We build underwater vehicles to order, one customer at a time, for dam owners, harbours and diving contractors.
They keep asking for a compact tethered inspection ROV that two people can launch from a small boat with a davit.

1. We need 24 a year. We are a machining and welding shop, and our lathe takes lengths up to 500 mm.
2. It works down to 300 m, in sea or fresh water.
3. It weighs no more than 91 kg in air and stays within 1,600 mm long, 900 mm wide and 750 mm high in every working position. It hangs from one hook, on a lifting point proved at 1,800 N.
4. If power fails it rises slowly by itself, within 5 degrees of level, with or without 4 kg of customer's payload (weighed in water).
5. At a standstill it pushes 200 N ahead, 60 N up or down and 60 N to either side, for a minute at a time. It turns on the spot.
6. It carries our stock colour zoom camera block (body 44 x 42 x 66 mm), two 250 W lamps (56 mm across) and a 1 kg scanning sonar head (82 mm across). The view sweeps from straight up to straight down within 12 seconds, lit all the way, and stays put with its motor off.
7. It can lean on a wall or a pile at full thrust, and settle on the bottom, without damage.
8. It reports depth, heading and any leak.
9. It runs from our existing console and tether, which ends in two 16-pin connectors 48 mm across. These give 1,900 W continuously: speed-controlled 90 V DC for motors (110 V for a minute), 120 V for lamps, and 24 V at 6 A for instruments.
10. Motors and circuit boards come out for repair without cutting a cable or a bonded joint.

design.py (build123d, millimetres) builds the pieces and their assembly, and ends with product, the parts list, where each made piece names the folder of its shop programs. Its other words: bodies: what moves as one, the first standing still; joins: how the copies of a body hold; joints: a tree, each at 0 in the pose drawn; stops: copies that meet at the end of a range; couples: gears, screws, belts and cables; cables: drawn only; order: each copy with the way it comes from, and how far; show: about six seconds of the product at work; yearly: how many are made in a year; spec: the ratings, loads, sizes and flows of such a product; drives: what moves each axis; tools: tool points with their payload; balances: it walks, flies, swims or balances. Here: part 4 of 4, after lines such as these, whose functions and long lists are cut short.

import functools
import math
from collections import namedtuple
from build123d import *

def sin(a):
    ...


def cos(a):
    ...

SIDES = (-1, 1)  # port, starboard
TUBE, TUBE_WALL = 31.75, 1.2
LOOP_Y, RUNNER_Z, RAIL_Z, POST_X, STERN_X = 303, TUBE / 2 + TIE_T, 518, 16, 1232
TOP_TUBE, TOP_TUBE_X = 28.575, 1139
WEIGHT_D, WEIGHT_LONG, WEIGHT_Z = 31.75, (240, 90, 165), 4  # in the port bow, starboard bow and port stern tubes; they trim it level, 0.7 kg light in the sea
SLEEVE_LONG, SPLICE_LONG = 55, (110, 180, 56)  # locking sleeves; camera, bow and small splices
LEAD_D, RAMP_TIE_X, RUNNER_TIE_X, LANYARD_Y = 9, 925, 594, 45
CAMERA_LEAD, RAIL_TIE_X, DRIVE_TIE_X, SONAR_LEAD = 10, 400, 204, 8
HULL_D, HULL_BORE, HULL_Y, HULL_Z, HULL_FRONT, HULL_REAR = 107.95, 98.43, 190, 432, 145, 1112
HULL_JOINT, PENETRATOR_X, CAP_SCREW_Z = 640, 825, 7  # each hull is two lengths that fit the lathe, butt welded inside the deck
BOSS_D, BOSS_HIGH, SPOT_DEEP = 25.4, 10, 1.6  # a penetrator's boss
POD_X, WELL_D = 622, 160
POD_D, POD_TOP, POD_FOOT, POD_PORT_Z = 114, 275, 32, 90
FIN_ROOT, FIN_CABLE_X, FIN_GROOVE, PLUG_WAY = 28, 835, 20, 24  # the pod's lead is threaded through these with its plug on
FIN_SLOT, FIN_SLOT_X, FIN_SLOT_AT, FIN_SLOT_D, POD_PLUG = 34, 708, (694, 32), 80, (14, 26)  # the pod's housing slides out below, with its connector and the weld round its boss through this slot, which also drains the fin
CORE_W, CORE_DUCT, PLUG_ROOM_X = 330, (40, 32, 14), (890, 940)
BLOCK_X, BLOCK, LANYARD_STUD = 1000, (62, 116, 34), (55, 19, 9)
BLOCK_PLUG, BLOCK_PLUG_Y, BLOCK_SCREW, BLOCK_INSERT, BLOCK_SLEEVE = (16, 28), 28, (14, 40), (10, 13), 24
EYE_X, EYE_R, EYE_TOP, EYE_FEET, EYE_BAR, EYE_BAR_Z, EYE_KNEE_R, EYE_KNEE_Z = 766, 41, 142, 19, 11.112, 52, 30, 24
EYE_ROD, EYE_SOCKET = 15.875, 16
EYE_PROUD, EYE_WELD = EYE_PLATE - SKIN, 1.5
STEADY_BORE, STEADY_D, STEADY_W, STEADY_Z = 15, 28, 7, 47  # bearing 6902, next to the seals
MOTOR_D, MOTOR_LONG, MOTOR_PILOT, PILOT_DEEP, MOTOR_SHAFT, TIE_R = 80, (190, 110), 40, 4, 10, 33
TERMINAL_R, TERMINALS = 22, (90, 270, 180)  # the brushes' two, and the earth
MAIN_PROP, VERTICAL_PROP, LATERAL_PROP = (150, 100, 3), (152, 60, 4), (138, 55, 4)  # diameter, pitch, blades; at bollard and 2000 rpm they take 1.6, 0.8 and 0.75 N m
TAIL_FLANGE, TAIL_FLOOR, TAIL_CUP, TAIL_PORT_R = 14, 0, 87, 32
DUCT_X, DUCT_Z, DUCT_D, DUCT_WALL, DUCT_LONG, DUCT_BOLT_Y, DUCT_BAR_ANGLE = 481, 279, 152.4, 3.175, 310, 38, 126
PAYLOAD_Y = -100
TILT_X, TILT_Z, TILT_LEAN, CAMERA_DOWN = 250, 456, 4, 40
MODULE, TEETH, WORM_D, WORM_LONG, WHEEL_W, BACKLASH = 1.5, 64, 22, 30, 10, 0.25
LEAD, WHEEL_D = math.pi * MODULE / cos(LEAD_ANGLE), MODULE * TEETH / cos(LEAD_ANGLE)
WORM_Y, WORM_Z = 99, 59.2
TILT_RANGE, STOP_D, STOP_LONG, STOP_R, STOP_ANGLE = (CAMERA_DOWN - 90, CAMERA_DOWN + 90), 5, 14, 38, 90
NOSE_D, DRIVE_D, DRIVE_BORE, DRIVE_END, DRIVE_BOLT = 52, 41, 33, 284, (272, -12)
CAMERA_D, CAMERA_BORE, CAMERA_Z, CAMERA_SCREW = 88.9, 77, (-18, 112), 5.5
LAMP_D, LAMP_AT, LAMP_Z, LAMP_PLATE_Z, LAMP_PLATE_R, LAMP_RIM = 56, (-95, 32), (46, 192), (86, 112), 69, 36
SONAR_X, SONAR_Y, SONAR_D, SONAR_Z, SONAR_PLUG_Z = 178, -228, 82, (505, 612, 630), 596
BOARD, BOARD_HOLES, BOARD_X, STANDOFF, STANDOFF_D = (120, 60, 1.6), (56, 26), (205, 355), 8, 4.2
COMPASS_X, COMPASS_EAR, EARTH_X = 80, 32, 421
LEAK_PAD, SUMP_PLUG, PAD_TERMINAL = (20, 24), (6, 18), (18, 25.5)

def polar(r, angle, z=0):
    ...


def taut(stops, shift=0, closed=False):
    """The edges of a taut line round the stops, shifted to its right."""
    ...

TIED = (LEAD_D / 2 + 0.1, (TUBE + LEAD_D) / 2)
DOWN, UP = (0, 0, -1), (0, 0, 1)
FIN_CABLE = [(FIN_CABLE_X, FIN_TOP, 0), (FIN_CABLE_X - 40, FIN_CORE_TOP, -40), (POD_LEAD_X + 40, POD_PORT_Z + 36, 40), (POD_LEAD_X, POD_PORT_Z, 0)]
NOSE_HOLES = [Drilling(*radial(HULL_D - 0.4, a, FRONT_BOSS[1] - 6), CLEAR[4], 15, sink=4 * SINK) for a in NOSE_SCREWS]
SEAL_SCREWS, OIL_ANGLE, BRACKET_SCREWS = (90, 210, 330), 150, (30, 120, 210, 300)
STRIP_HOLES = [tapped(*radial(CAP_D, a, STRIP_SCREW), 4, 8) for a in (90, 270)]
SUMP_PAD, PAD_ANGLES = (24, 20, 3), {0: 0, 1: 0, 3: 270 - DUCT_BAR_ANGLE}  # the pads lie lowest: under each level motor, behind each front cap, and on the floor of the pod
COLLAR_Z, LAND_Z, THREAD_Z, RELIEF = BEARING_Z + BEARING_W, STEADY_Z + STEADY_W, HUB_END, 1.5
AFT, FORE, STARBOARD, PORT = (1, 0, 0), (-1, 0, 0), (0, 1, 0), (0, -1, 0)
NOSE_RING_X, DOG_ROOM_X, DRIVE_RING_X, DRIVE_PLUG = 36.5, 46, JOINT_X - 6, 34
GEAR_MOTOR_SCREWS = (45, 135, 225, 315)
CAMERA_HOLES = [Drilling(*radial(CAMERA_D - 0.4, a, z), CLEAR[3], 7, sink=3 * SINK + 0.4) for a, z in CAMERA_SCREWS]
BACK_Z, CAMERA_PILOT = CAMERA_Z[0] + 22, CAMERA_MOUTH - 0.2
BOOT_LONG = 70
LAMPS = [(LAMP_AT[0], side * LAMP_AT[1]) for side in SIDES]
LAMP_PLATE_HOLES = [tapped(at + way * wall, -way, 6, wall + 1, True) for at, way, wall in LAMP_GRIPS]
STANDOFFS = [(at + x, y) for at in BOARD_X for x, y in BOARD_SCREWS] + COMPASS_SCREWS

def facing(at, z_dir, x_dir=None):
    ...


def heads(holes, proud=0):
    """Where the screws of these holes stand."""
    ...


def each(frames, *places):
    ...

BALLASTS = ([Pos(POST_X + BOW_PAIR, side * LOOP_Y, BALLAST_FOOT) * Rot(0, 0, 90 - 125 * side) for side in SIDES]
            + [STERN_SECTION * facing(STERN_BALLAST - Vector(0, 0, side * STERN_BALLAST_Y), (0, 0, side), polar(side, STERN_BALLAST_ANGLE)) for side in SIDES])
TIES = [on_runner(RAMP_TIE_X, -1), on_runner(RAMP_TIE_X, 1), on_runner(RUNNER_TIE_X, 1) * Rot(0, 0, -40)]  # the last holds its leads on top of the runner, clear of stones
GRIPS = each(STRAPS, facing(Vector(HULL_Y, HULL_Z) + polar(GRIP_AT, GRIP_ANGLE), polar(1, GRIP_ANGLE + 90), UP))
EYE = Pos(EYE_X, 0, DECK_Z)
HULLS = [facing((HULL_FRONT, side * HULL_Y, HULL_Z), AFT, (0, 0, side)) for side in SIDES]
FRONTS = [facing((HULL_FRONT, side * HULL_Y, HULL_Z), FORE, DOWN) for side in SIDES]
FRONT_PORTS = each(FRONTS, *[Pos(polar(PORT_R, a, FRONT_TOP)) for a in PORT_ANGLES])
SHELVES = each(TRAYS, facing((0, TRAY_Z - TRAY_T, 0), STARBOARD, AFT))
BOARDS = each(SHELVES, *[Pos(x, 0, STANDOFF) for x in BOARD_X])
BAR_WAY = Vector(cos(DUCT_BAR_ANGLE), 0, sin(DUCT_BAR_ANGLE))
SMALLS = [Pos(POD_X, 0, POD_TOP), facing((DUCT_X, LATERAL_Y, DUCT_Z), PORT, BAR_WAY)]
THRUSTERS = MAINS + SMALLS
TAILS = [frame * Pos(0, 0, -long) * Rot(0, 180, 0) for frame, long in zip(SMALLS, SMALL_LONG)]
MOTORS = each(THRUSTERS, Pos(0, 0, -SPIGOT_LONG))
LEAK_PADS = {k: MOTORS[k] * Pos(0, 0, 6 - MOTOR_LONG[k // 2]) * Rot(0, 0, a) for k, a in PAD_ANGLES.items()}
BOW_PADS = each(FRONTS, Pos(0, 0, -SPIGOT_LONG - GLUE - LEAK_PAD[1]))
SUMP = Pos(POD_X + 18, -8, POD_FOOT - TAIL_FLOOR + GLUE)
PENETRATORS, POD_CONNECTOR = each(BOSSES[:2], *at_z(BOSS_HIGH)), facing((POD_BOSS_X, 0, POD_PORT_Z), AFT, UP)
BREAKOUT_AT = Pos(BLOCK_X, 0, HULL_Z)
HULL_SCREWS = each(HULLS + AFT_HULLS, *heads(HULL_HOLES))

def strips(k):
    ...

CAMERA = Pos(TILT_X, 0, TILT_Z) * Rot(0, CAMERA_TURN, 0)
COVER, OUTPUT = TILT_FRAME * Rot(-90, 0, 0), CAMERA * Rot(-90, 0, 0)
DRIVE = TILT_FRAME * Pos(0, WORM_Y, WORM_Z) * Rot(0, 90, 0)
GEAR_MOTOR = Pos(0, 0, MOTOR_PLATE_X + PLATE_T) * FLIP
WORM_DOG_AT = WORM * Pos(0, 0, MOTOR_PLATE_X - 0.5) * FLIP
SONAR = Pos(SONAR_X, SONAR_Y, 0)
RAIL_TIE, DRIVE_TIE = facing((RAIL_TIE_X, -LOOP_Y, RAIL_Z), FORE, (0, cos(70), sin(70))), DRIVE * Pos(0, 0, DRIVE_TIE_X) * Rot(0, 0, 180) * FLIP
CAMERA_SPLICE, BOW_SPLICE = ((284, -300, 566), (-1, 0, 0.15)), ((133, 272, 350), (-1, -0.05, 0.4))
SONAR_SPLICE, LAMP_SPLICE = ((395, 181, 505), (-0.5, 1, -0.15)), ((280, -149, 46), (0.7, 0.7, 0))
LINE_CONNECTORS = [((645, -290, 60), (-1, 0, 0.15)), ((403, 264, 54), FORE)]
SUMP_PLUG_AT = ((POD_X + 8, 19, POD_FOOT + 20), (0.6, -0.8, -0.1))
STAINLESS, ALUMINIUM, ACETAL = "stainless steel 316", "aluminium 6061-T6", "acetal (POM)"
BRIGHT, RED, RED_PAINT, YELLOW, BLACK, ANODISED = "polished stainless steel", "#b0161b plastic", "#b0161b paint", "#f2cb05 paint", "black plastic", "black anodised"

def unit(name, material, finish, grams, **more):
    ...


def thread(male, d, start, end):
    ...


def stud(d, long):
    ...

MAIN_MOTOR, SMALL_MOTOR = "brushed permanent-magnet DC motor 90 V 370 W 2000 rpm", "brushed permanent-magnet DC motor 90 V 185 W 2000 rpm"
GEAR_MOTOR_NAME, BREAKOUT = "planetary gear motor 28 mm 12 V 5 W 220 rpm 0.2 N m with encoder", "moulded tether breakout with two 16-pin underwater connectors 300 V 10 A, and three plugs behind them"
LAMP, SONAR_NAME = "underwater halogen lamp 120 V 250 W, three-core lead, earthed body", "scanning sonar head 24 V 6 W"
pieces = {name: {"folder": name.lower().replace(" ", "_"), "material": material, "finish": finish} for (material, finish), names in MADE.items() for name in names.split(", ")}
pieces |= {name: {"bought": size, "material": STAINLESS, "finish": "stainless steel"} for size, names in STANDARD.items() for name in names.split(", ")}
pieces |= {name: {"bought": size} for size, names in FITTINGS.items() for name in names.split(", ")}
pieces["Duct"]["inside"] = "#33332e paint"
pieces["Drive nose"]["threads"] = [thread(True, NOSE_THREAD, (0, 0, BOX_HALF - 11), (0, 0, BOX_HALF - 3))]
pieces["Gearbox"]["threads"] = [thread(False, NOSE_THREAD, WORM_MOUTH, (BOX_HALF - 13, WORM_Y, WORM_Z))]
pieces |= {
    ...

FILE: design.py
    "Nose connector": unit("underwater bulkhead connector M12 x 1.5, 8 pins 300 V 5 A, with right-angle plug", "brass C360", "black rubber", 45, threads=stud(12, 10)),
    "Motor connector": unit("underwater bulkhead connector M12 x 1.5, 6 pins 300 V 10 A, with right-angle plug", "brass C360", "black rubber", 40, threads=stud(12, 10)),
    "Pod connector": unit("underwater bulkhead connector M16 x 1.5, 6 pins 300 V 10 A, with right-angle plug", "brass C360", "black rubber", 50, threads=stud(16, 10)),
    "Drive connector": unit("underwater bulkhead connector M12 x 1.5, 6 pins 300 V 5 A, with plug and locking sleeve", ACETAL, "#d8392f plastic", 85, threads=stud(12, 10)),
    "Camera connector": unit("underwater bulkhead connector M16 x 1.5, 8 pins 300 V 5 A, with plug and boot", "brass C360", "black rubber", 90, threads=stud(16, 11)),
    "Line connector": unit("underwater in-line connector, 4 pins 300 V 10 A, with locking sleeves", ACETAL, "#d8392f plastic", 75),
    "Camera splice": unit("moulded cable splice 27 x 110", "TPU", "black rubber", 42),
    "Small splice": unit("moulded cable splice 19 x 56", "TPU", "black rubber", 9),
    "Dummy plug": unit("moulded dummy plug in its right-angle socket, with a stud M12 x 1.5", "TPU", "black rubber", 38, threads=stud(12, 10)),
    "Sump plug": unit("in-line plug and socket, 2 pins 50 V 1 A", "PA6", "white plastic", 1),
    "Purge plug": unit("screw plug M12 x 1.5 with O-ring", STAINLESS, "stainless steel", 13, threads=stud(12, 10)),
    "Oil plug": unit("sealing screw M5 x 12 with an O-ring in its head", STAINLESS, "stainless steel", 2.8, threads=stud(5, 12)),
    "Depth sensor": unit("pressure sensor 35 bar M12 x 1.5, 24 V 4 to 20 mA", STAINLESS, "stainless steel", 32, threads=stud(12, 12)),
    "Compass": unit("gimballed fluxgate compass 12 V 40 mA", "ABS", BLACK, 110),
    **{f"{name} propeller": unit("moulded propeller {} x {}, {} blades, {} hand, bore 12 with pin slot, balanced".format(*size, hand), "PA6-GF30", BLACK, grams)
       for name, size, hand, grams in (("Port", MAIN_PROP, "left", 82), ("Starboard", MAIN_PROP, "right", 82), ("Vertical", VERTICAL_PROP, "right", 88), ("Lateral", LATERAL_PROP, "right", 83))},
    "Main motor": unit(MAIN_MOTOR, "mild steel S235", "black paint", 2750),
    "Main armature": unit(MAIN_MOTOR, "steel C45", "steel", 1950),
    "Small motor": unit(SMALL_MOTOR, "mild steel S235", "black paint", 1650),
    "Small armature": unit(SMALL_MOTOR, "steel C45", "steel", 900),
    "Leak pad": unit("leak sensor pad 12 V", "felt", "white fabric", 2),
    "Sump pad": unit("leak sensor pad 12 V", "felt", "white fabric", 2),
    "Shaft circlip": unit("shaft circlip DIN 471 12 x 1", "stainless spring steel 301", "stainless steel", 0.5, flexible=True),
    "Preload washer": unit("wave spring washer for bearing 6001, 27.6 x 23 x 0.3, 40 N", "spring steel", "bright steel", 0.431, flexible=True),
    "Wheel pin": unit("slotted spring pin ISO 8752 5 x 28, heavy duty, 17.54 kN", "spring steel", "oiled spring steel", 2.567),
    "Window circlip": unit("bore circlip DIN 472 47 x 1.75", "stainless spring steel 301", "stainless steel", 6, flexible=True),
    "V-band": unit("V-band clip 56 with T-bolt", STAINLESS, "stainless steel", 26, flexible=True),
    "Gear motor": unit(GEAR_MOTOR_NAME, "mild steel S235", "zinc steel", 190, threads=[thread(False, 3, polar(11, a), polar(11, a, -5)) for a in GEAR_MOTOR_SCREWS]),
    "Gear motor shaft": unit(GEAR_MOTOR_NAME, "steel C45", "steel", 5),
    "Camera module": unit("colour CCD zoom camera block 18:1, 12 V 4 W", "ABS", BLACK, 230),
    "Lamp": unit(LAMP, ALUMINIUM, ANODISED, 520),
    "Lamp glass": unit(LAMP, "glass", "clear", 30),
    "Sonar": unit(SONAR_NAME, ALUMINIUM, ANODISED, 900),
    "Sonar cap": unit(SONAR_NAME, "PVC", "#585d64 plastic", 85),
    "Sonar cap screw": unit(SONAR_NAME, STAINLESS, "stainless steel", 0.4),
}


def named(name, *numbers):
    return [f"{name}-{n}" for n in numbers]


def share(name, k, count=1):
    """The copies that belong to the k-th of several like groups, counted from 0."""
    return named(name, *range(k * count + 1, (k + 1) * count + 1))


def way(frame, local=UP):
    return [round(v, 4) for v in (frame * Pos(local)).position - frame.position]


def point(frame, x=0, y=0, z=0):
    return [round(v, 2) for v in (frame * Pos(x, y, z)).position]


def step(copies, heading=None, travel=None, **more):
    return {"put": [copies] if isinstance(copies, str) else copies, **({"from": list(heading), "travel": travel} if heading else {}), **more}


def group(name, *steps):
    return {"group": name, "steps": list(steps)}


def screwed(name, first, frames, travel):
    return [step(f"{name}-{first + n}", way(frame), travel) for n, frame in enumerate(frames)]


def bearing(name, n):
    return [f"{name} bearing inner-{n}", f"{name} bearing outer-{n}"]


THRUSTER_NAMES, STRAP_NAMES = ("Port", "Starboard", "Vertical", "Lateral"), named("Bow strap", 1, 2) + named("Stern strap", 1, 2)


def motor_parts(k):
    size = "Main" if k < 2 else "Small"
    return [f"{size} motor-{k % 2 + 1}", f"{size} armature-{k % 2 + 1}"]


def thruster_cap(k):
    return f"{'Main' if k < 2 else 'Cone'} cap-{k % 2 + 1}"


def thruster_steps(k):
    frame, n = THRUSTERS[k], k + 1
    out, back = way(frame), way(frame, DOWN)
    return [
        group(f"shaft {n}", step(f"Propeller shaft-{n}"), step(bearing("Steady", n), out, 135), step(bearing("Shaft", n), back, 25), step(f"Shaft circlip-{n}", in_place="opened")),
        group(f"seal {n}", step(f"Seal housing-{n}"), step(share("Shaft ring", k, 2) + share("Seal housing ring", k), in_place="opened"), step(f"Preload washer-{n}", back, 55), step(f"@shaft {n}", back, 175)),
        group(f"motor {n}", step(motor_parts(k)), step(f"Motor dog-{n}", out, 30), step(f"Dog screw-{n}", way(frame, AFT), 12),
              *[step(f"Leak pad-{pad}", DOWN, 10) for pad, under in enumerate(LEAK_PADS, 1) if under == k]),
        group(f"thruster {n}", step(thruster_cap(k)), step(share("Cap ring", k, 2), in_place="opened"), step(f"@seal {n}", out, 60),
              step(share("Seal washer", k, 3), out, 40), step(share("Seal screw", k, 3), out, 60), step(f"@motor {n}", back, 45),
              *[step(share(name, k % 2, 2), back, 215) for name in (("Tie rod", "Tie nut") if k < 2 else ("Tie bolt",))], step(f"Drive pin-{n}", way(frame, STARBOARD), 30))]


def propeller_steps(k):
    out = way(THRUSTERS[k])
    return [step(f"Oil plug-{k + 1}", way(THRUSTERS[k], polar(1, OIL_ANGLE)), 15), step(f"{THRUSTER_NAMES[k]} propeller-1", out, 80), step(f"Propeller washer-{k + 1}", out, 20), step(f"Propeller nut-{k + 1}", out, 20)]


def tail_steps(k, fitting):
    return group(f"tail {k + 1}", step(f"Tail cap-{k + 1}"), step(share("Cap ring", 4 + k, 2), in_place="opened"), step([fitting, f"Button anode-{k + 1}"], way(TAILS[k]), 15),
                 *[step("Sump pad-1", UP, 40), step("Sump plug-1", UP, 30)] * (k == 0))


def strip_steps(k, name):
    return [*screwed(name, 1, strips(k), 10), *screwed("Strip screw", 4 * k + 1, each([SMALLS[k], TAILS[k]], *heads(STRIP_HOLES)), 12)]


def front_steps(k, boards, fittings):
    n = k + 1
    return [
        group(f"tray {n}", step(f"Tray-{n}"), step(share("Standoff", k, len(STANDOFFS)), DOWN, 12), step(f"Tray disc-{n}", AFT, 10), step(share("Tray screw", 2 * k + 1, 2), FORE, 15),
              step(f"Earth screw-{n}", DOWN, 15), step(f"Earth nut-{n}", UP, 15), step(boards, UP, 20), step(share("Board screw", k, 8) + named("Board screw", 17, 18)[:2 * k], UP, 12)),
        group(f"front {n}", step(f"Front cap-{n}"), step(share("Cap ring", 6 + k, 2), in_place="opened"), *[step(name, FORE, 30) for name in fittings], step(f"@tray {n}", AFT, 10),
              step(share("Tray screw", 2 * k, 2), AFT, 15), step(f"Leak pad-{len(LEAK_PADS) + n}", DOWN, 10))]


WEIGHTS = ("Trim weight-1", "Short trim weight-1", "Stern trim weight-1")


def ballast_steps(k, tube):
    frame = BALLASTS[k]
    return group(f"ballast {k + 1}", step(tube), *[step(weight, way(frame, DOWN), max(WEIGHT_LONG) + 10) for weight in WEIGHTS[k:k + 1]],
                 step(f"Weight bolt-{k + 1}", way(frame, STARBOARD), 50), step(f"Weight nut-{k + 1}", way(frame, PORT), 15))


def strap_steps(k, strap):
    up, down = way(GRIPS[k]), way(GRIPS[k], DOWN)
    return [step(strap, in_place="threaded"), step(f"Buckle-{k + 1}", along=strap), step(f"Grip bar-{2 * k + 1}", AFT if k > 1 else FORE, 80), step(f"Grip bar-{2 * k + 2}", up, 10),
            step(share("Grip screw", k, 2), down, 30), step(share("Grip nut", k, 2), up, 15)]


AHEAD, ASTERN, SIGHT, BEHIND = way(DRIVE, DOWN), way(DRIVE), way(CAMERA), way(CAMERA, DOWN)
order = [
    step("Bow loop-1"), step("Stern loop-1", AFT, 20), step(["Top tube-1", "Bow bar-1", "Stern bar-1"], STARBOARD, 30),
    group("starboard side", step("Bow loop-2"), step("Stern loop-2", AFT, 20)), step("@starboard side", STARBOARD, 30),
    step(named("Bow anchor", 1, 2) + named("Stern anchor", 1, 2), UP, 20),

    *[s for k in range(4) for s in thruster_steps(k)],
    group("fin root", step("Fin root-1"), step(named("Fin insert", 1, 2), UP, 12)),
    # The fin is bonded round a waxed mandrel, so the pod's housing slides in and out; the flanges of its two caps hold it in the fin
    group("fin", step("Port fin-1"), step("@fin root", STARBOARD, 40), step("Port fin core-1", STARBOARD, 60), step("Starboard fin core-1", STARBOARD, 20), step("Starboard fin-1", STARBOARD, 70)),
    group("pod", step("Pod housing-1"), step("Penetrator boss-3", AFT, 10), step("Pod connector-1", AFT, 15)),
    # Each hull and the pod's housing is capped and tried at 45 bar before it goes in; a jig on the tilt pad sets the starboard hull square
    group("port hull", step("Hull tube-1"), step("Penetrator boss-1", STARBOARD, 10), step("Fore hull tube-1", FORE, 10), step("Penetrator-1", STARBOARD, 15)),
    group("starboard hull", step("Fore hull tube-2"), step("Tilt pad-1", PORT, 20), step("Hull tube-2", AFT, 10), step("Penetrator boss-2", PORT, 10), step("Penetrator-2", PORT, 15)),
    group("eye", step("Eye plate-1"), step("Lifting eye-1", UP, 15), step("Eye bar-1", AFT, 15)),
    group("deck top", step("Upper skin-1"), step(["Backing plate-1", "Bracket plate-1"], DOWN, 60), step("@eye", UP, 10), step(share("Eye screw", 0, 4), UP, 25)),
    *front_steps(0, ["Relay board-1", "Terminal board-1"], ["Purge plug-1", "Nose connector-1", "Nose connector-2", "Pencil anode-1"]),
    *front_steps(1, ["Sensor board-1", "Terminal board-2", "Compass-1"], ["Purge plug-2", "Depth sensor-1", "Nose connector-3", "Pencil anode-2"]),
    group("port nose", step("Port nose-1"), step("Dummy plug-1", STARBOARD, 15)),
    tail_steps(0, "Purge plug-3"), tail_steps(1, "Motor connector-1"),
    group("lateral motor", step("Lateral housing-1"), step(named("Motor post", 1, 2), list(BAR_WAY), 10), step(named("Motor post", 3, 4), list(-BAR_WAY), 10),
          step("@thruster 4", PORT, 160), step("@tail 2", STARBOARD, 40), *strip_steps(1, "Lateral strip"), *propeller_steps(3)),
    group("duct", step("Duct-1"), step(named("Duct saddle", 1, 2), UP, 10), step("@lateral motor", STARBOARD, 320),
          step(named("Post shim", 1, 3), STARBOARD, 95), step(named("Post shim", 2, 4), STARBOARD, 30), step("Port duct bar-1", PORT, 40), step("Starboard duct bar-1", STARBOARD, 90),
          step(named("Post screw", 1, 3) + ["Duct bar screw-1"], list(BAR_WAY), 15), step(named("Post screw", 2, 4) + ["Duct bar screw-2"], list(-BAR_WAY), 15),
          *[step(f"Duct bar nut-{n}", path=[list(BAR_WAY * 14 * side), list(BAR_WAY.cross(Vector(PORT)) * 30), [0, -60, 0]]) for n, side in enumerate(SIDES, 1)]),

    group("wheel", step("Worm wheel-1"), step("Stop pin-1", PORT, 10)),
    group("tilt output", step("Gearbox cover-1"), step(named("Stop pin", 2, 3), STARBOARD, 10), step(["Cover ring-1", "Output ring-1"], in_place="opened"), step(bearing("Output", 1), STARBOARD, 10),
          step("Output shaft-1", PORT, 55), step("@wheel", STARBOARD, 35), step("Wheel pin-1", way(OUTPUT, AFT), 60)),
    group("tilt motor", step(["Gear motor-1", "Gear motor shaft-1"]), step("Motor plate-1", AHEAD, 20), step(share("Gear motor screw", 0, 4), AHEAD, 20), step("Worm dog-1", AHEAD, 15),
          step("Worm dog screw-1", way(WORM_DOG_AT, AFT), 10)),
    group("drive nose", step("Drive nose-1"), step("Drive nose ring-1", in_place="opened"), step(bearing("Worm", 2), AHEAD, 10)),
    group("drive tube", step("Drive tube-1"), step("Drive tube ring-1", in_place="opened"), step("Drive connector-1", ASTERN, 15)),
    group("tilt drive", step("Gearbox-1"), step(bearing("Far", 1), PORT, 45), step(bearing("Worm", 1), ASTERN, 95), step("@tilt output", PORT, 45), step(share("Cover screw", 0, 4), PORT, 20),
          step("Worm-1", ASTERN, 95, lead=round(LEAD, 4), at=point(DRIVE)), step("@drive nose", ASTERN, 40), step("@tilt motor", ASTERN, 65), step(named("Motor plate screw", 1, 2), ASTERN, 85),
          step("@drive tube", ASTERN, 65), step("V-band-1", in_place="opened")),
    group("camera back", step("Camera back-1"), step("Camera ring-1", in_place="opened"), step("Camera connector-1", BEHIND, 15), step("Camera module-1", SIGHT, 10), step(named("Module screw", 1, 2), SIGHT, 30)),
    group("camera port", step("Camera port-1"), step(["Camera ring-2", "Window ring-1"], in_place="opened"), step("Camera window-1", SIGHT, 25), step("Window circlip-1", in_place="opened")),
    group("lamps", step("Lamp plate-1"), step(["Lamp-1", "Lamp glass-1"], SIGHT, 90), step(["Lamp-2", "Lamp glass-2"], SIGHT, 90), step(named("Lamp screw", 1, 2), way(CAMERA, FORE), 12)),
    group("camera", step("Camera housing-1"), step("@camera back", BEHIND, 160), step("@camera port", SIGHT, 55), *screwed("Camera screw", 1, each([CAMERA], *heads(CAMERA_HOLES)), 14),
          step("@lamps", SIGHT, 140), *screwed("Lamp plate screw", 1, each([CAMERA], *heads(LAMP_PLATE_HOLES[:2])), 30)),

    group("body", step("Lower skin-1"), step("@fin", DOWN, 10), step("Fin plate-1", UP, 60), step(named("Fin screw", 1, 2), UP, 30), step("Lower deck core-1", UP, 60),
          step(["@port hull"], UP, 60), step(["@starboard hull"], UP, 60), step(named("Deck sleeve", 1, 2) + named("Block sleeve", 1, 2), UP, 60),
          step("Deck core-1", UP, 60), step("@deck top", UP, 60), step(share("Hanger washer", 0, 4), DOWN, 10), step(share("Hanger bolt", 0, 4), DOWN, 115),
          # The trunks lie in the core's channel, and the pod's lead is pushed up the fin; all three are plugged into the tether block through the hand hole
          step("@pod", DOWN, 250), step(["Tether block-1", "Signal connector-1", "Power connector-1", "Lanyard stud-1", *named("Block insert", 1, 2)], AFT, 80),
          step(named("Block washer", 1, 2), DOWN, 10), step(named("Block screw", 1, 2), DOWN, 40),
          step("@thruster 1", AFT, 250), step("@thruster 2", AFT, 250), step("@front 1", FORE, 490), step("@front 2", FORE, 490), *screwed("Hull screw", 1, HULL_SCREWS, 15),
          step("@port nose", FORE, 60), step("Nose-1", FORE, 60), *screwed("Nose screw", 1, each(FRONTS, *heads(NOSE_HOLES)), 24),
          step("@thruster 3", UP, 380), step("@tail 1", DOWN, 40), *strip_steps(0, "Pod strip"), *propeller_steps(2),
          step("@duct", DOWN, 20), step(named("Duct washer", 1, 2), UP, 10), step(named("Duct bolt", 1, 2), UP, 135),
          step("Drive bracket-1", UP, 10), step(named("Drive bracket screw", 1, 2), UP, 20), step("@tilt drive", UP, 140), step(named("Gearbox bolt", 1, 2), PORT, 65),
          step("Drive bolt-1", PORT, 60), step("Drive nut-1", STARBOARD, 15), step("Camera cradle-1", PORT, 10),
          *[step(share(name, 0, 4), path=[[0, -90, 0], [0, 0, 200]]) for name in ("Cradle washer", "Cradle screw")],
          step("@camera", path=[[0, -50, 0], [-400, 0, 0]]), step("Camera clamp-1", path=[[0, -50, 0], [0, 0, 200]]),
          *[step(share(name, 0, 4), path=[[0, -100, 0], [0, 0, 200]]) for name in ("Clamp washer", "Clamp screw")]),
    step("@body", path=[[-175, 0, 0], [0, 0, 560]]),
    *[s for k, strap in enumerate(STRAP_NAMES) for s in strap_steps(k, strap)],
    step(named("Guard bracket", 1, 2), AFT, 180), step(share("Bracket washer", 0, 8), AFT, 10), step(share("Bracket screw", 0, 8), AFT, 20),
    *propeller_steps(0), *propeller_steps(1), step(named("Guard", 1, 2), AFT, 85), step(share("Guard screw", 0, 8), AFT, 25),

    step("Bumper sleeve-1", in_place="opened"),
    *[ballast_steps(k, tube) for k, tube in enumerate(named("Bow ballast tube", 1, 2) + named("Stern ballast tube", 1, 2))],
    step("@ballast 1", PORT, 50), step("@ballast 2", STARBOARD, 50), step("@ballast 3", UP, 40), step("@ballast 4", UP, 40),
    step(share("Bow hose clamp", 0, 4) + share("Stern hose clamp", 0, 4), in_place="opened"), step(named("Trim block", 1, 2), AFT, 30), step(named("Tape", 1, 2), in_place="wound"),
    group("sonar", step("Sonar seat-1"), step(["Sonar-1", "Sonar cap-1", *named("Sonar cap screw", 1, 2)], STARBOARD, 50), step("Sonar strap-1", STARBOARD, 50), step("Sonar plate-1", PORT, 10),
          step(named("Sonar bolt", 1, 2), STARBOARD, 85), step(named("Sonar nut", 1, 2), PORT, 15)),
    step("@sonar", UP, 50), step(named("Sonar hose clamp", 1, 2), in_place="opened"),
    step("Port float-1", PORT, 70), step("Starboard float-1", STARBOARD, 70),
    step(share("Float band", 0, 4) + share("Runner tie", 0, 3) + ["Lanyard tie-1", "Rail tie-1", "Drive tie-1"], in_place="tied"),
    step("Camera splice-1", UP, 40), step("Line connector-2", UP, 20), step(["Small splice-1", "Line connector-1"], UP, 20),
]

joins = [[a, b, "weld"] for a, b in [
    *[(f"Bow loop-{n}", f"{name}-{n}") for n in (1, 2) for name in ("Stern loop", "Bow anchor")], *[(f"Stern loop-{n}", f"Stern anchor-{n}") for n in (1, 2)],
    *[(f"Stern loop-{n}", bar) for n in (1, 2) for bar in ("Top tube-1", "Stern bar-1")], *[(f"Bow loop-{n}", "Bow bar-1") for n in (1, 2)],
    ("Lifting eye-1", "Eye plate-1"), ("Eye bar-1", "Lifting eye-1"), ("Tilt pad-1", "Fore hull tube-2"), *[(f"Fore hull tube-{n}", f"Hull tube-{n}") for n in (1, 2)],
    *zip(share("Penetrator boss", 0, 3), ("Hull tube-1", "Hull tube-2", "Pod housing-1")),
    *[(post, "Lateral housing-1") for post in share("Motor post", 0, 4)], *[(saddle, "Duct-1") for saddle in named("Duct saddle", 1, 2)]]]
joins += [[a, b, "glue"] for a, b in [
    ("Bumper sleeve-1", "Bow bar-1"), ("Upper skin-1", "Lower skin-1"), ("Lower deck core-1", "Lower skin-1"), ("Deck core-1", "Upper skin-1"), ("Lower deck core-1", "Deck core-1"),
    *[(part, skin) for part in (*named("Hull tube", 1, 2), *named("Fore hull tube", 1, 2), *named("Deck sleeve", 1, 2)) for skin in ("Upper skin-1", "Lower skin-1")],
    *[(sleeve, part) for sleeve in named("Block sleeve", 1, 2) for part in ("Lower skin-1", "Lower deck core-1")],
    ("Port fin-1", "Starboard fin-1"), ("Port fin core-1", "Starboard fin core-1"), ("Fin root-1", "Port fin-1"), ("Fin root-1", "Starboard fin-1"), ("Fin root-1", "Lower skin-1"),
    *[(plate, part) for plate in ("Backing plate-1", "Bracket plate-1") for part in ("Upper skin-1", "Deck core-1")], ("Fin plate-1", "Lower skin-1"), ("Fin plate-1", "Lower deck core-1"),
    *[(f"Leak pad-{n}", motor_parts(k)[0]) for n, k in enumerate(LEAK_PADS, 1)], *[(f"Leak pad-{len(LEAK_PADS) + n}", f"Front cap-{n}") for n in (1, 2)], ("Sump pad-1", "Tail cap-1"),
    *[(f"Tape-{n}", f"Trim block-{n}") for n in (1, 2)], *[(f"Tape-{n}", "Stern bar-1") for n in (1, 2)]]]

joins += [[a, b, "press"] for a, b in [
    *[(insert, "Fin root-1") for insert in named("Fin insert", 1, 2)], *[(standoff, f"Tray-{k + 1}") for k in (0, 1) for standoff in share("Standoff", k, len(STANDOFFS))],
    *[(f"Drive pin-{n}", f"Propeller shaft-{n}") for n in (1, 2, 3, 4)], ("Wheel pin-1", "Output shaft-1"), ("Wheel pin-1", "Worm wheel-1"),
    ("Stop pin-1", "Worm wheel-1"), ("Stop pin-2", "Gearbox cover-1"), ("Stop pin-3", "Gearbox cover-1")]]
joins += [[a, b, "clamp"] for a, b in [
    *[(clamp, f"{name}-{k + 1}") for k in (0, 1) for clamp in share("Bow hose clamp", k, 2) for name in ("Bow loop", "Bow ballast tube")],
    *[(clamp, name) for k in (0, 1) for clamp in share("Stern hose clamp", k, 2) for name in ("Stern bar-1", f"Stern ballast tube-{k + 1}")],
    *[(clamp, name) for clamp in named("Sonar hose clamp", 1, 2) for name in ("Bow loop-1", "Sonar plate-1")],
    ("V-band-1", "Drive nose-1"), ("V-band-1", "Drive tube-1"), ("Camera clamp-1", "Camera housing-1")]]
joins += [[strap, f"Buckle-{k + 1}", "tie"] for k, strap in enumerate(STRAP_NAMES)]
joins += [[a, b, "tie"] for a, b in [
    *[(f"{end} strap-{n}", f"{name}-{n}") for end, hull in (("Bow", "Fore hull tube"), ("Stern", "Hull tube")) for n in (1, 2) for name in (f"{end} loop", f"{end} anchor", hull)],
    *[(f"Float band-{2 * k + j + 1}", name) for k, side in enumerate(("Port", "Starboard")) for j, end in enumerate(("Bow", "Stern")) for name in (f"{side} float-1", f"{end} loop-{k + 1}")],
    ("Runner tie-1", "Stern loop-1"), ("Runner tie-2", "Stern loop-2"), ("Runner tie-3", "Stern loop-2"), ("Lanyard tie-1", "Top tube-1"), ("Rail tie-1", "Bow loop-1"), ("Drive tie-1", "Drive tube-1")]]

bodies = {"frame": ["Bow loop-1"]}
for k, name in enumerate(THRUSTER_NAMES):
    bodies[f"{name.lower()} propeller"] = [f"{name} propeller-1", motor_parts(k)[1], *[f"{part}-{k + 1}" for part in (
        "Propeller shaft", "Shaft bearing inner", "Steady bearing inner", "Motor dog", "Dog screw", "Shaft circlip", "Drive pin", "Propeller washer", "Propeller nut")]]
bodies["worm"] = ["Worm-1", "Worm dog-1", "Worm dog screw-1", "Gear motor shaft-1", *named("Worm bearing inner", 1, 2)]
bodies["camera"] = [copy for count, names in {
    1: "Output shaft, Output bearing inner, Far bearing inner, Worm wheel, Wheel pin, Stop pin, Camera cradle, Camera clamp, Camera housing, Camera back, Camera port, Camera window, Window ring, Window circlip, Camera module, Camera connector, Lamp plate",
    2: "Camera ring, Module screw, Lamp, Lamp glass, Lamp plate screw, Lamp screw", 4: "Cradle screw, Cradle washer, Clamp screw, Clamp washer", 6: "Camera screw",
}.items() for name in names.split(", ") for copy in share(name, 0, count)]


def lead(d, *points, finish="black rubber"):
    """A cable through points, each (x, y, z), with its heading or the name of a moving body after it where needed."""
    spots, through = [Vector(p[:3]) for p in points], []
    for n, (p, spot) in enumerate(zip(points, spots)):
        spans = [(b - a).normalized() for a, b in zip(spots[max(n - 1, 0):n + 1], spots[max(n, 1):n + 2])]
        heading = next((Vector(v) for v in p[3:] if not isinstance(v, str)), sum(spans, Vector()))
        through.append([next((v for v in p[3:] if isinstance(v, str)), "frame"), [round(v, 1) for v in spot], [round(v, 3) for v in heading.normalized()]])
    return {"d": d, "finish": finish, "through": through}


def on(frame, x, y, z, heading, *body):
    return *point(frame, x, y, z), way(frame, heading), *body


def into(place, long):
    """The last points of a lead that ends in a splice or an in-line connector."""
    return [on(facing(*place), 0, 0, z, UP) for z in (-long / 2, 0)]


def out_of(place, long):
    return [on(facing(*place), 0, 0, z, UP) for z in (0, long / 2)]


def taped(place, d, long):
    return [lead(thick, into(place, span)[0], out_of(place, span)[1]) for thick, span in ((round(0.7 * d), long), (d, long - 1.6 * d))]


def tied(k, side):
    return on(TIES[k], side * TIED[0], TIED[1], 0, DOWN)


def outlet(y):
    return BLOCK_X + BLOCK[0] - 11, y, HULL_Z - BLOCK[2] / 2, (0.3, 0, -1)


def block_plug(n):
    return BLOCK_X - BLOCK_PLUG[1], n * BLOCK_PLUG_Y, HULL_Z, FORE


def terminal(board, x, y, heading):
    return on(BOARDS[board], x, y, BOARD[2] + 6, heading)


def nose_plug(k, turn_by=0):
    return on(FRONT_PORTS[k] * Rot(0, 0, turn_by), 16, 0, 34, FORE)


CAMERA_SLEEVE = ((476, -130, 522, (0.1, -1, -0.1)), (466, -222, 524, (-0.35, -1, 0.15)))  # a chafing sleeve on the camera's lead
CORES = ("red plastic", "black plastic", "green and yellow plastic")


def coil(frame, r, heights, angles):
    """The points of a service coil about z, a quarter turn apart; it gives the slack to draw a unit out and unplug it."""
    count, rise = round(abs(angles[1] - angles[0]) / 90), (heights[1] - heights[0]) / math.radians(angles[1] - angles[0])
    turns = [(angles[0] + (angles[1] - angles[0]) * n / count, heights[0] + (heights[1] - heights[0]) * n / count) for n in range(count + 1)]
    return [on(frame, *polar(r, a, z), polar(r, a + 90, rise).normalized() * math.copysign(1, angles[1] - angles[0])) for a, z in turns]


def motor_terminal(k, n):
    return on(MOTORS[k], *polar(TERMINAL_R, TERMINALS[n], -MOTOR_LONG[k // 2] - 4), UP)


def hull_leads(k):
    side, board, y = SIDES[k], 2 * k + 1, SIDES[k] * HULL_Y
    trunk_fork, board_fork, motor_fork = (626, y - 8, HULL_Z + 22), (630, y + 4, HULL_Z + 2), (850, y, HULL_Z - 6)
    stud = on(SHELVES[k], EARTH_X, 0, 11, DOWN)
    ends = [[terminal(board, 56, middle + pole * 2.5, FORE) for pole in SIDES] + [stud] for middle in (13, -2)]
    return [
        lead(6.5, block_plug(side), (PLUG_ROOM_X[0], side * 12, HULL_Z, FORE), (PENETRATOR_X + 45, side * 12, HULL_Z, FORE), (PENETRATOR_X, side * 57, HULL_Z, (0, side, 0)), on(PENETRATORS[k], 0, 0, -12, DOWN),
             *coil(HULLS[k], 28, (660, 520), (190, 1620)), (*trunk_fork, FORE), on(BOARDS[board], 30, -20, 26, FORE), terminal(board, 0, -26, (-1, -0.3, -1))),
        lead(6, (*board_fork, AFT), *coil(HULLS[k], 28, (520, 660), (1800, 370)), (*motor_fork, AFT)),
        *[lead(2.5, (*fork, FORE), end, finish=core) for fork, row in zip((trunk_fork, board_fork), ends) for end, core in zip(row, CORES)],
        *[lead(2.5, (*motor_fork, AFT), motor_terminal(k, n), finish=core) for n, core in enumerate(CORES)],
        lead(2, (*board_fork, FORE), terminal(board, 56, -16, FORE), finish="grey plastic"),
        lead(2, (*motor_fork, AFT), *[on(LEAK_PADS[k], MOTOR_D / 2 + 2, 0, z, UP) for z in (-20, 0)], finish="grey plastic"),
        lead(2, on(BOW_PADS[k], MOTOR_D / 2 + 2, 0, 0, DOWN), on(SHELVES[k], 90, -24, -12, (1, -0.3, 0.2)), on(SHELVES[k], 150, -38, 2, (1, 0, 0.2)),
             on(BOARDS[board - 1], PAD_TERMINAL[0] - 14, -40, BOARD[2] + 6, AFT), terminal(board - 1, PAD_TERMINAL[0], -PAD_TERMINAL[1], STARBOARD), finish="grey plastic"),
        lead(4, terminal(board, -56, 0, FORE), terminal(board - 1, 56, 0, FORE), finish="grey plastic")]


def front_lead(board, port, y, deep=10):
    return lead(3, terminal(board, -56, y, FORE), on(SHELVES[board // 2], 115, y, 58, FORE), on(SHELVES[board // 2], 50, y, 55, FORE), on(FRONT_PORTS[port], 0, 0, -deep - 25, UP),
                on(FRONT_PORTS[port], 0, 0, -deep, UP), finish="grey plastic")


def pod_leads():
    """The motor's cores let it come clear above the housing, and the pad's lead lets the tail cap come clear below it and be unplugged."""
    start, axis = on(POD_CONNECTOR, 0, 0, -BOSS_HIGH, DOWN), Pos(POD_X, 0, POD_PORT_Z)
    return [*[lead(2, start, *coil(axis, 30 + 3 * n, (4, 24), (50, TERMINALS[n] + 310)), motor_terminal(2, n), finish=core) for n, core in enumerate(CORES)],
            *[lead(1.2, start, *coil(axis, 36 + side, (-8, -32), (-50, -590)), *into(SUMP_PLUG_AT, SUMP_PLUG[1]), finish="grey plastic") for side in SIDES],
            *[lead(1.2, *out_of(SUMP_PLUG_AT, SUMP_PLUG[1]), on(SUMP, 4 * side, 0, SUMP_PAD[2], DOWN), finish="grey plastic") for side in SIDES]]


def lateral_leads():
    start = on(TAILS[1], 0, TAIL_PORT_R, TAIL_FLOOR, DOWN)
    return [*[lead(2, start, *coil(TAILS[1], 30 + 3 * n, (-4, -12), (120, end)), motor_terminal(3, n), finish=CORES[n]) for n, end in enumerate((400, 580, 670))],
            lead(1.6, start, *coil(TAILS[1], 39, (-4, -16), (120, 370)), on(LEAK_PADS[3], MOTOR_D / 2 + 2, 0, 0, UP), finish="grey plastic")]


def lamp_loop(k):
    """A service loop under the deck gives a lamp's lead the slack for the whole tilt."""
    side = SIDES[k]
    frame = facing((378, side * 92, 312), FORE, (0, -side, 0))
    return [*coil(frame, 30, (-10, 10), (0, side * 360)), (345, side * 44, 386), on(CAMERA, *LAMPS[k], LAMP_Z[0] - 18, UP, "camera")]


def camera_loop():
    """A service loop in the deck's notch: 460 of lead from the boot to the sleeve, of which looking straight up takes 420."""
    return coil(facing((381, 0, 512), STARBOARD, UP), 40, (-6, -42), (0, 360))


# The console on deck holds the supplies, the four speed controllers, the insulation monitor and the stop button, which cuts every rail; 32 tether conductors end at the breakout.
#   +-110 V, 8 A peak, a pair for each main motor  power connector > trunk > terminal board (T6.3 A fuse) > motor wires
#   +-110 V, 4 A peak, a pair for each small motor power connector > fin lead and pod connector (vertical), runner lead and motor connector (lateral)
#   120 V, 4.2 A, lamps                            power connector > port runner lead > line connector > Y splice > both lamps, in three cores with earth
#   24 V, 6 A, instruments                         signal connector > trunks > terminal boards > relay board and sensor board, each with its 12 V converter
#   tilt motor and encoder, 12 V 0.85 A peak       H-bridge on the sensor board > starboard nose connector > bow splice > drive connector
#   camera, 12 V 0.4 A, zoom and focus             relay board > port nose connector > camera splice > camera connector; video leaves through an isolating transformer, by its own pair in the second port runner lead
#   sonar, 24 V 0.3 A                              signal connector > starboard runner lead > line connector > bow splice > sonar
#   depth, 4 to 20 mA; heading, 0 to 5 mA          sensor board > starboard trunk > signal connector; both are currents, read at the console, and the depth line's clamp is two-way,
#                                                  so a drop in the return does not show
#   leak pads, 12 V                                bow pads, and main motors' pads by way of the terminal boards > the detectors on the relay and sensor boards > alarm line
#                                                  sump pad > sump plug > fin lead > breakout > port trunk, and lateral pad > runner lead > breakout > starboard trunk, in parallel with those
#   earth                                          power connector > a core in each trunk, motor, lamp and camera lead > tray studs, motor frames, lamp bodies and camera back;
#                                                  it also bonds all the aluminium to the four anodes
# The controllers make up the tether's drop and hold the motors to their rated 90 V, 5 A and 2.5 A; on boost, for full thrust, they give 110 V and pass the peak, for a minute at a time
cables = [
    *hull_leads(0), *hull_leads(1), front_lead(0, 0, 10), front_lead(0, 1, -10), front_lead(2, 3, -3, 26), front_lead(2, 4, 12),
    lead(3, terminal(2, -56, -14, FORE), on(SHELVES[1], COMPASS_X + 20, -15, STANDOFF + 14, (-1, 0.6, 0)), finish="grey plastic"),
    lead(6.5, block_plug(0), (FIN_CABLE_X + 26, 0, HULL_Z, FORE), (FIN_CABLE_X, 0, HULL_Z - 26, DOWN),
         *[(p.X, 0, p.Y, (d.X, 0, d.Y)) for edge in taut(FIN_CABLE)[3:] for p, d in ((edge @ t, edge % t) for t in (0, 1))], on(POD_CONNECTOR, POD_PLUG[1], 0, POD_PLUG[0], FORE)),
    *pod_leads(), *lateral_leads(),
    lead(3.5, on(DRIVE, 0, 0, DRIVE_END - 10, DOWN), on(DRIVE, 0, 0, DRIVE_END - DRIVE_PLUG, DOWN), *coil(DRIVE, 12, (226, 186), (0, 900)), on(DRIVE * GEAR_MOTOR, 0, 0, -77, UP), finish="grey plastic"),
    lead(4, on(CAMERA, 0, 0, CAMERA_Z[0] - 11, UP, "camera"), on(CAMERA, 0, 0, BACK_Z + 16, UP, "camera"), finish="grey plastic"),

    lead(LEAD_D, outlet(-10), (1082, -14, 300), (1055, -60, 208), (1003, -180, 172), (975, -262, 128), tied(0, 1), (827, -284, 42), (740, -286, 39), *into(LINE_CONNECTORS[0], SLEEVE_LONG)),
    lead(LEAD_D, *out_of(LINE_CONNECTORS[0], SLEEVE_LONG), (547, -286, 80), (408, -284, 135), (326, -278, 172), (269, -268, 174), (245, -250, 142), (252, -210, 75), *into(LAMP_SPLICE, SPLICE_LONG[2])),
    lead(8, *out_of(LAMP_SPLICE, SPLICE_LONG[2]), (343, -92, 90), (385, -66, 182), *lamp_loop(0)),
    lead(8, *out_of(LAMP_SPLICE, SPLICE_LONG[2]), (395, -50, 105), (392, 20, 200), *lamp_loop(1)),
    lead(LEAD_D, outlet(-30), (1080, -40, 300), (1056, -84, 216), (1004, -195, 184), (980, -280, 136), tied(0, -1), (827, -298, 44), (730, -304, 39), (645, -311, 42), (589, -308, 60),
         (477, -304, 99), (366, -296, 152), (303, -306, 215), (256, -300, 285), (215, -265, 335), (165, -225, 355), (112, -192, 358), (93, -183, 390), nose_plug(1)),
    lead(LEAD_D, outlet(10), (1070, 60, 330), (1058, 200, 250), (1025, 278, 175), (982, 282, 122), tied(1, -1), (833, 282, 50), (742, 284, 40), tied(2, -1), (536, 272, 44), (509, 240, 70),
         (506, 222, 170), on(TAILS[1], 26, TAIL_PORT_R, TAIL_FLANGE + 14, FORE)),
    lead(LEAD_D, outlet(30), (1072, 80, 335), (1062, 215, 258), (1030, 290, 182), (982, 294, 128), tied(1, 1), (833, 295, 58), (742, 296, 42), tied(2, 1), (500, 280, 46), *into(LINE_CONNECTORS[1], SLEEVE_LONG)),
    lead(LEAD_D, *out_of(LINE_CONNECTORS[1], SLEEVE_LONG), (320, 262, 52), (264, 266, 76), (250, 272, 127), (262, 268, 190), (268, 256, 262), *into(BOW_SPLICE, SPLICE_LONG[1])),
    *taped(BOW_SPLICE, 25, SPLICE_LONG[1]), *taped(SONAR_SPLICE, 19, SPLICE_LONG[2]),
    lead(LEAD_D, *out_of(BOW_SPLICE, SPLICE_LONG[1]), (22, 235, 380), (45, 196, 356), (84, 186, 366), nose_plug(4)),
    lead(8, on(DRIVE, 0, 0, DRIVE_END + 7 + SLEEVE_LONG, UP), (630, 125, 540), (642, 200, 512), (632, 264, 460), (620, 268, 400), (545, 245, 250), (383, 240, 215), (290, 250, 275), *into(BOW_SPLICE, SPLICE_LONG[1])),
    lead(SONAR_LEAD, on(SONAR, SONAR_D / 2 + 60, 0, SONAR_PLUG_Z, AFT), (342, -222, 584), (425, -110, 520), (472, 30, 534), on(DRIVE_TIE, (DRIVE_D + SONAR_LEAD) / 2, 0, 0, (0, 0.5, 1)),
         on(DRIVE_TIE, *polar(DRIVE_D / 2 + SONAR_LEAD, 55, 24), (-0.3, 1, 0.5)), *into(SONAR_SPLICE, SPLICE_LONG[2])),
    lead(8, *out_of(SONAR_SPLICE, SPLICE_LONG[2]), (352, 258, 470), (335, 264, 400), (290, 245, 320), *into(BOW_SPLICE, SPLICE_LONG[1])),
    lead(CAMERA_LEAD, on(CAMERA, 0, 0, CAMERA_Z[0] - 22 - BOOT_LONG, DOWN, "camera"), *camera_loop(), (452, -68, 540), *CAMERA_SLEEVE, on(RAIL_TIE, (TUBE + CAMERA_LEAD) / 2, 0, 0, UP),
         *into(CAMERA_SPLICE, SPLICE_LONG[0])),
    lead(15, *CAMERA_SLEEVE),
    lead(CAMERA_LEAD, *out_of(CAMERA_SPLICE, SPLICE_LONG[0]), (184, -312, 584), (98, -289, 567), (91, -212, 510), nose_plug(0, 180)),
    lead(3, on(BREAKOUT_AT, *LANYARD_STUD[:2], BLOCK[2] / 2 + LANYARD_STUD[2], UP), (1062, 36, 484), (1098, 45, 492, AFT), (1120, LANYARD_Y + 9, 497), (TOP_TUBE_X, LANYARD_Y, RAIL_Z - TOP_TUBE / 2 - 2, PORT),
         (1120, LANYARD_Y - 9, 497), (1098, 44, 490, FORE), finish="white cord"),  # lanyard of the connector caps, with a loop through its tie
]

product = {
    "name": "Compact inspection ROV",
    "yearly": 24,
    "balances": True,
    "pieces": pieces,
    "bodies": bodies,
    "joins": joins,
    "joints": [{"name": f"{name.lower()} propeller", "type": "hinge", "on": "frame", "moves": f"{name.lower()} propeller", "at": point(frame, z=(COLLAR_Z + STEADY_Z) / 2), "axis": way(frame)}
               for name, frame in zip(THRUSTER_NAMES, THRUSTERS)] + [
        {"name": "camera tilt", "type": "hinge", "on": "frame", "moves": "camera", "at": [TILT_X, WORM_Y, TILT_Z], "axis": [0, 1, 0], "range": list(TILT_RANGE)},
        {"name": "worm", "type": "hinge", "on": "frame", "moves": "worm", "at": point(DRIVE), "axis": ASTERN}],
    "stops": [{"joint": "camera tilt", "at": end, "between": ["Stop pin-1", f"Stop pin-{n}"]} for n, end in enumerate(TILT_RANGE, 2)],
    "couples": [{"follows": "worm", "drive": "camera tilt", "ratio": -TEETH, "between": ["Worm-1", "Worm wheel-1"]}],
    "drives": [{"joint": f"{name.lower()} propeller", "by": motor_parts(k), "rated": 1.75 if k < 2 else 0.88, "peak": 2.8 if k < 2 else 1.4, "speed": 12000} for k, name in enumerate(THRUSTER_NAMES)]
    + [{"joint": "camera tilt", "by": ["Gear motor-1", "Gear motor shaft-1"], "rated": 5, "peak": 6.4, "speed": 20}],
    # The payload takes the place of the trim weights and blocks, 3.8 kg in water, so it is carried where their centre lies: hose-clamped to the back of the duct, to port of the pod.
    # With it the vehicle lies within 2 degrees of level and still rises with 0.4 kg. The bow bar takes 2 kg, in place of the two bow weights
    "tools": [{"on": "Duct-1", "at": [round(DUCT_X + DUCT_D / 2), PAYLOAD_Y, DUCT_Z], "payload_kg": 4}],
    "cables": cables,
    "order": order,
    "show": [{"move": {"vertical propeller": -1080, "camera tilt": -40}, "seconds": 1.5}, {"light": True, "seconds": 0.5},
             {"move": {"port propeller": 1440, "starboard propeller": -1440, "camera tilt": CAMERA_DOWN}, "seconds": 2},
             {"move": {"lateral propeller": 1080, "camera tilt": 110}, "seconds": 1.5},
             {"move": {"port propeller": 2160, "starboard propeller": -720, "camera tilt": 0}, "seconds": 1.5}],
    "spec": {"grams": 91000, "size": [1400, None, None], "depth_m": 300, "watts": 1900,
             "loads": [{"on": "Lifting eye-1", "newtons": 1800, "way": [round(sin(28), 3), 0, round(cos(28), 3)], "at": point(EYE, z=EYE_PROUD + EYE_TOP - EYE_ROD)}]},
}
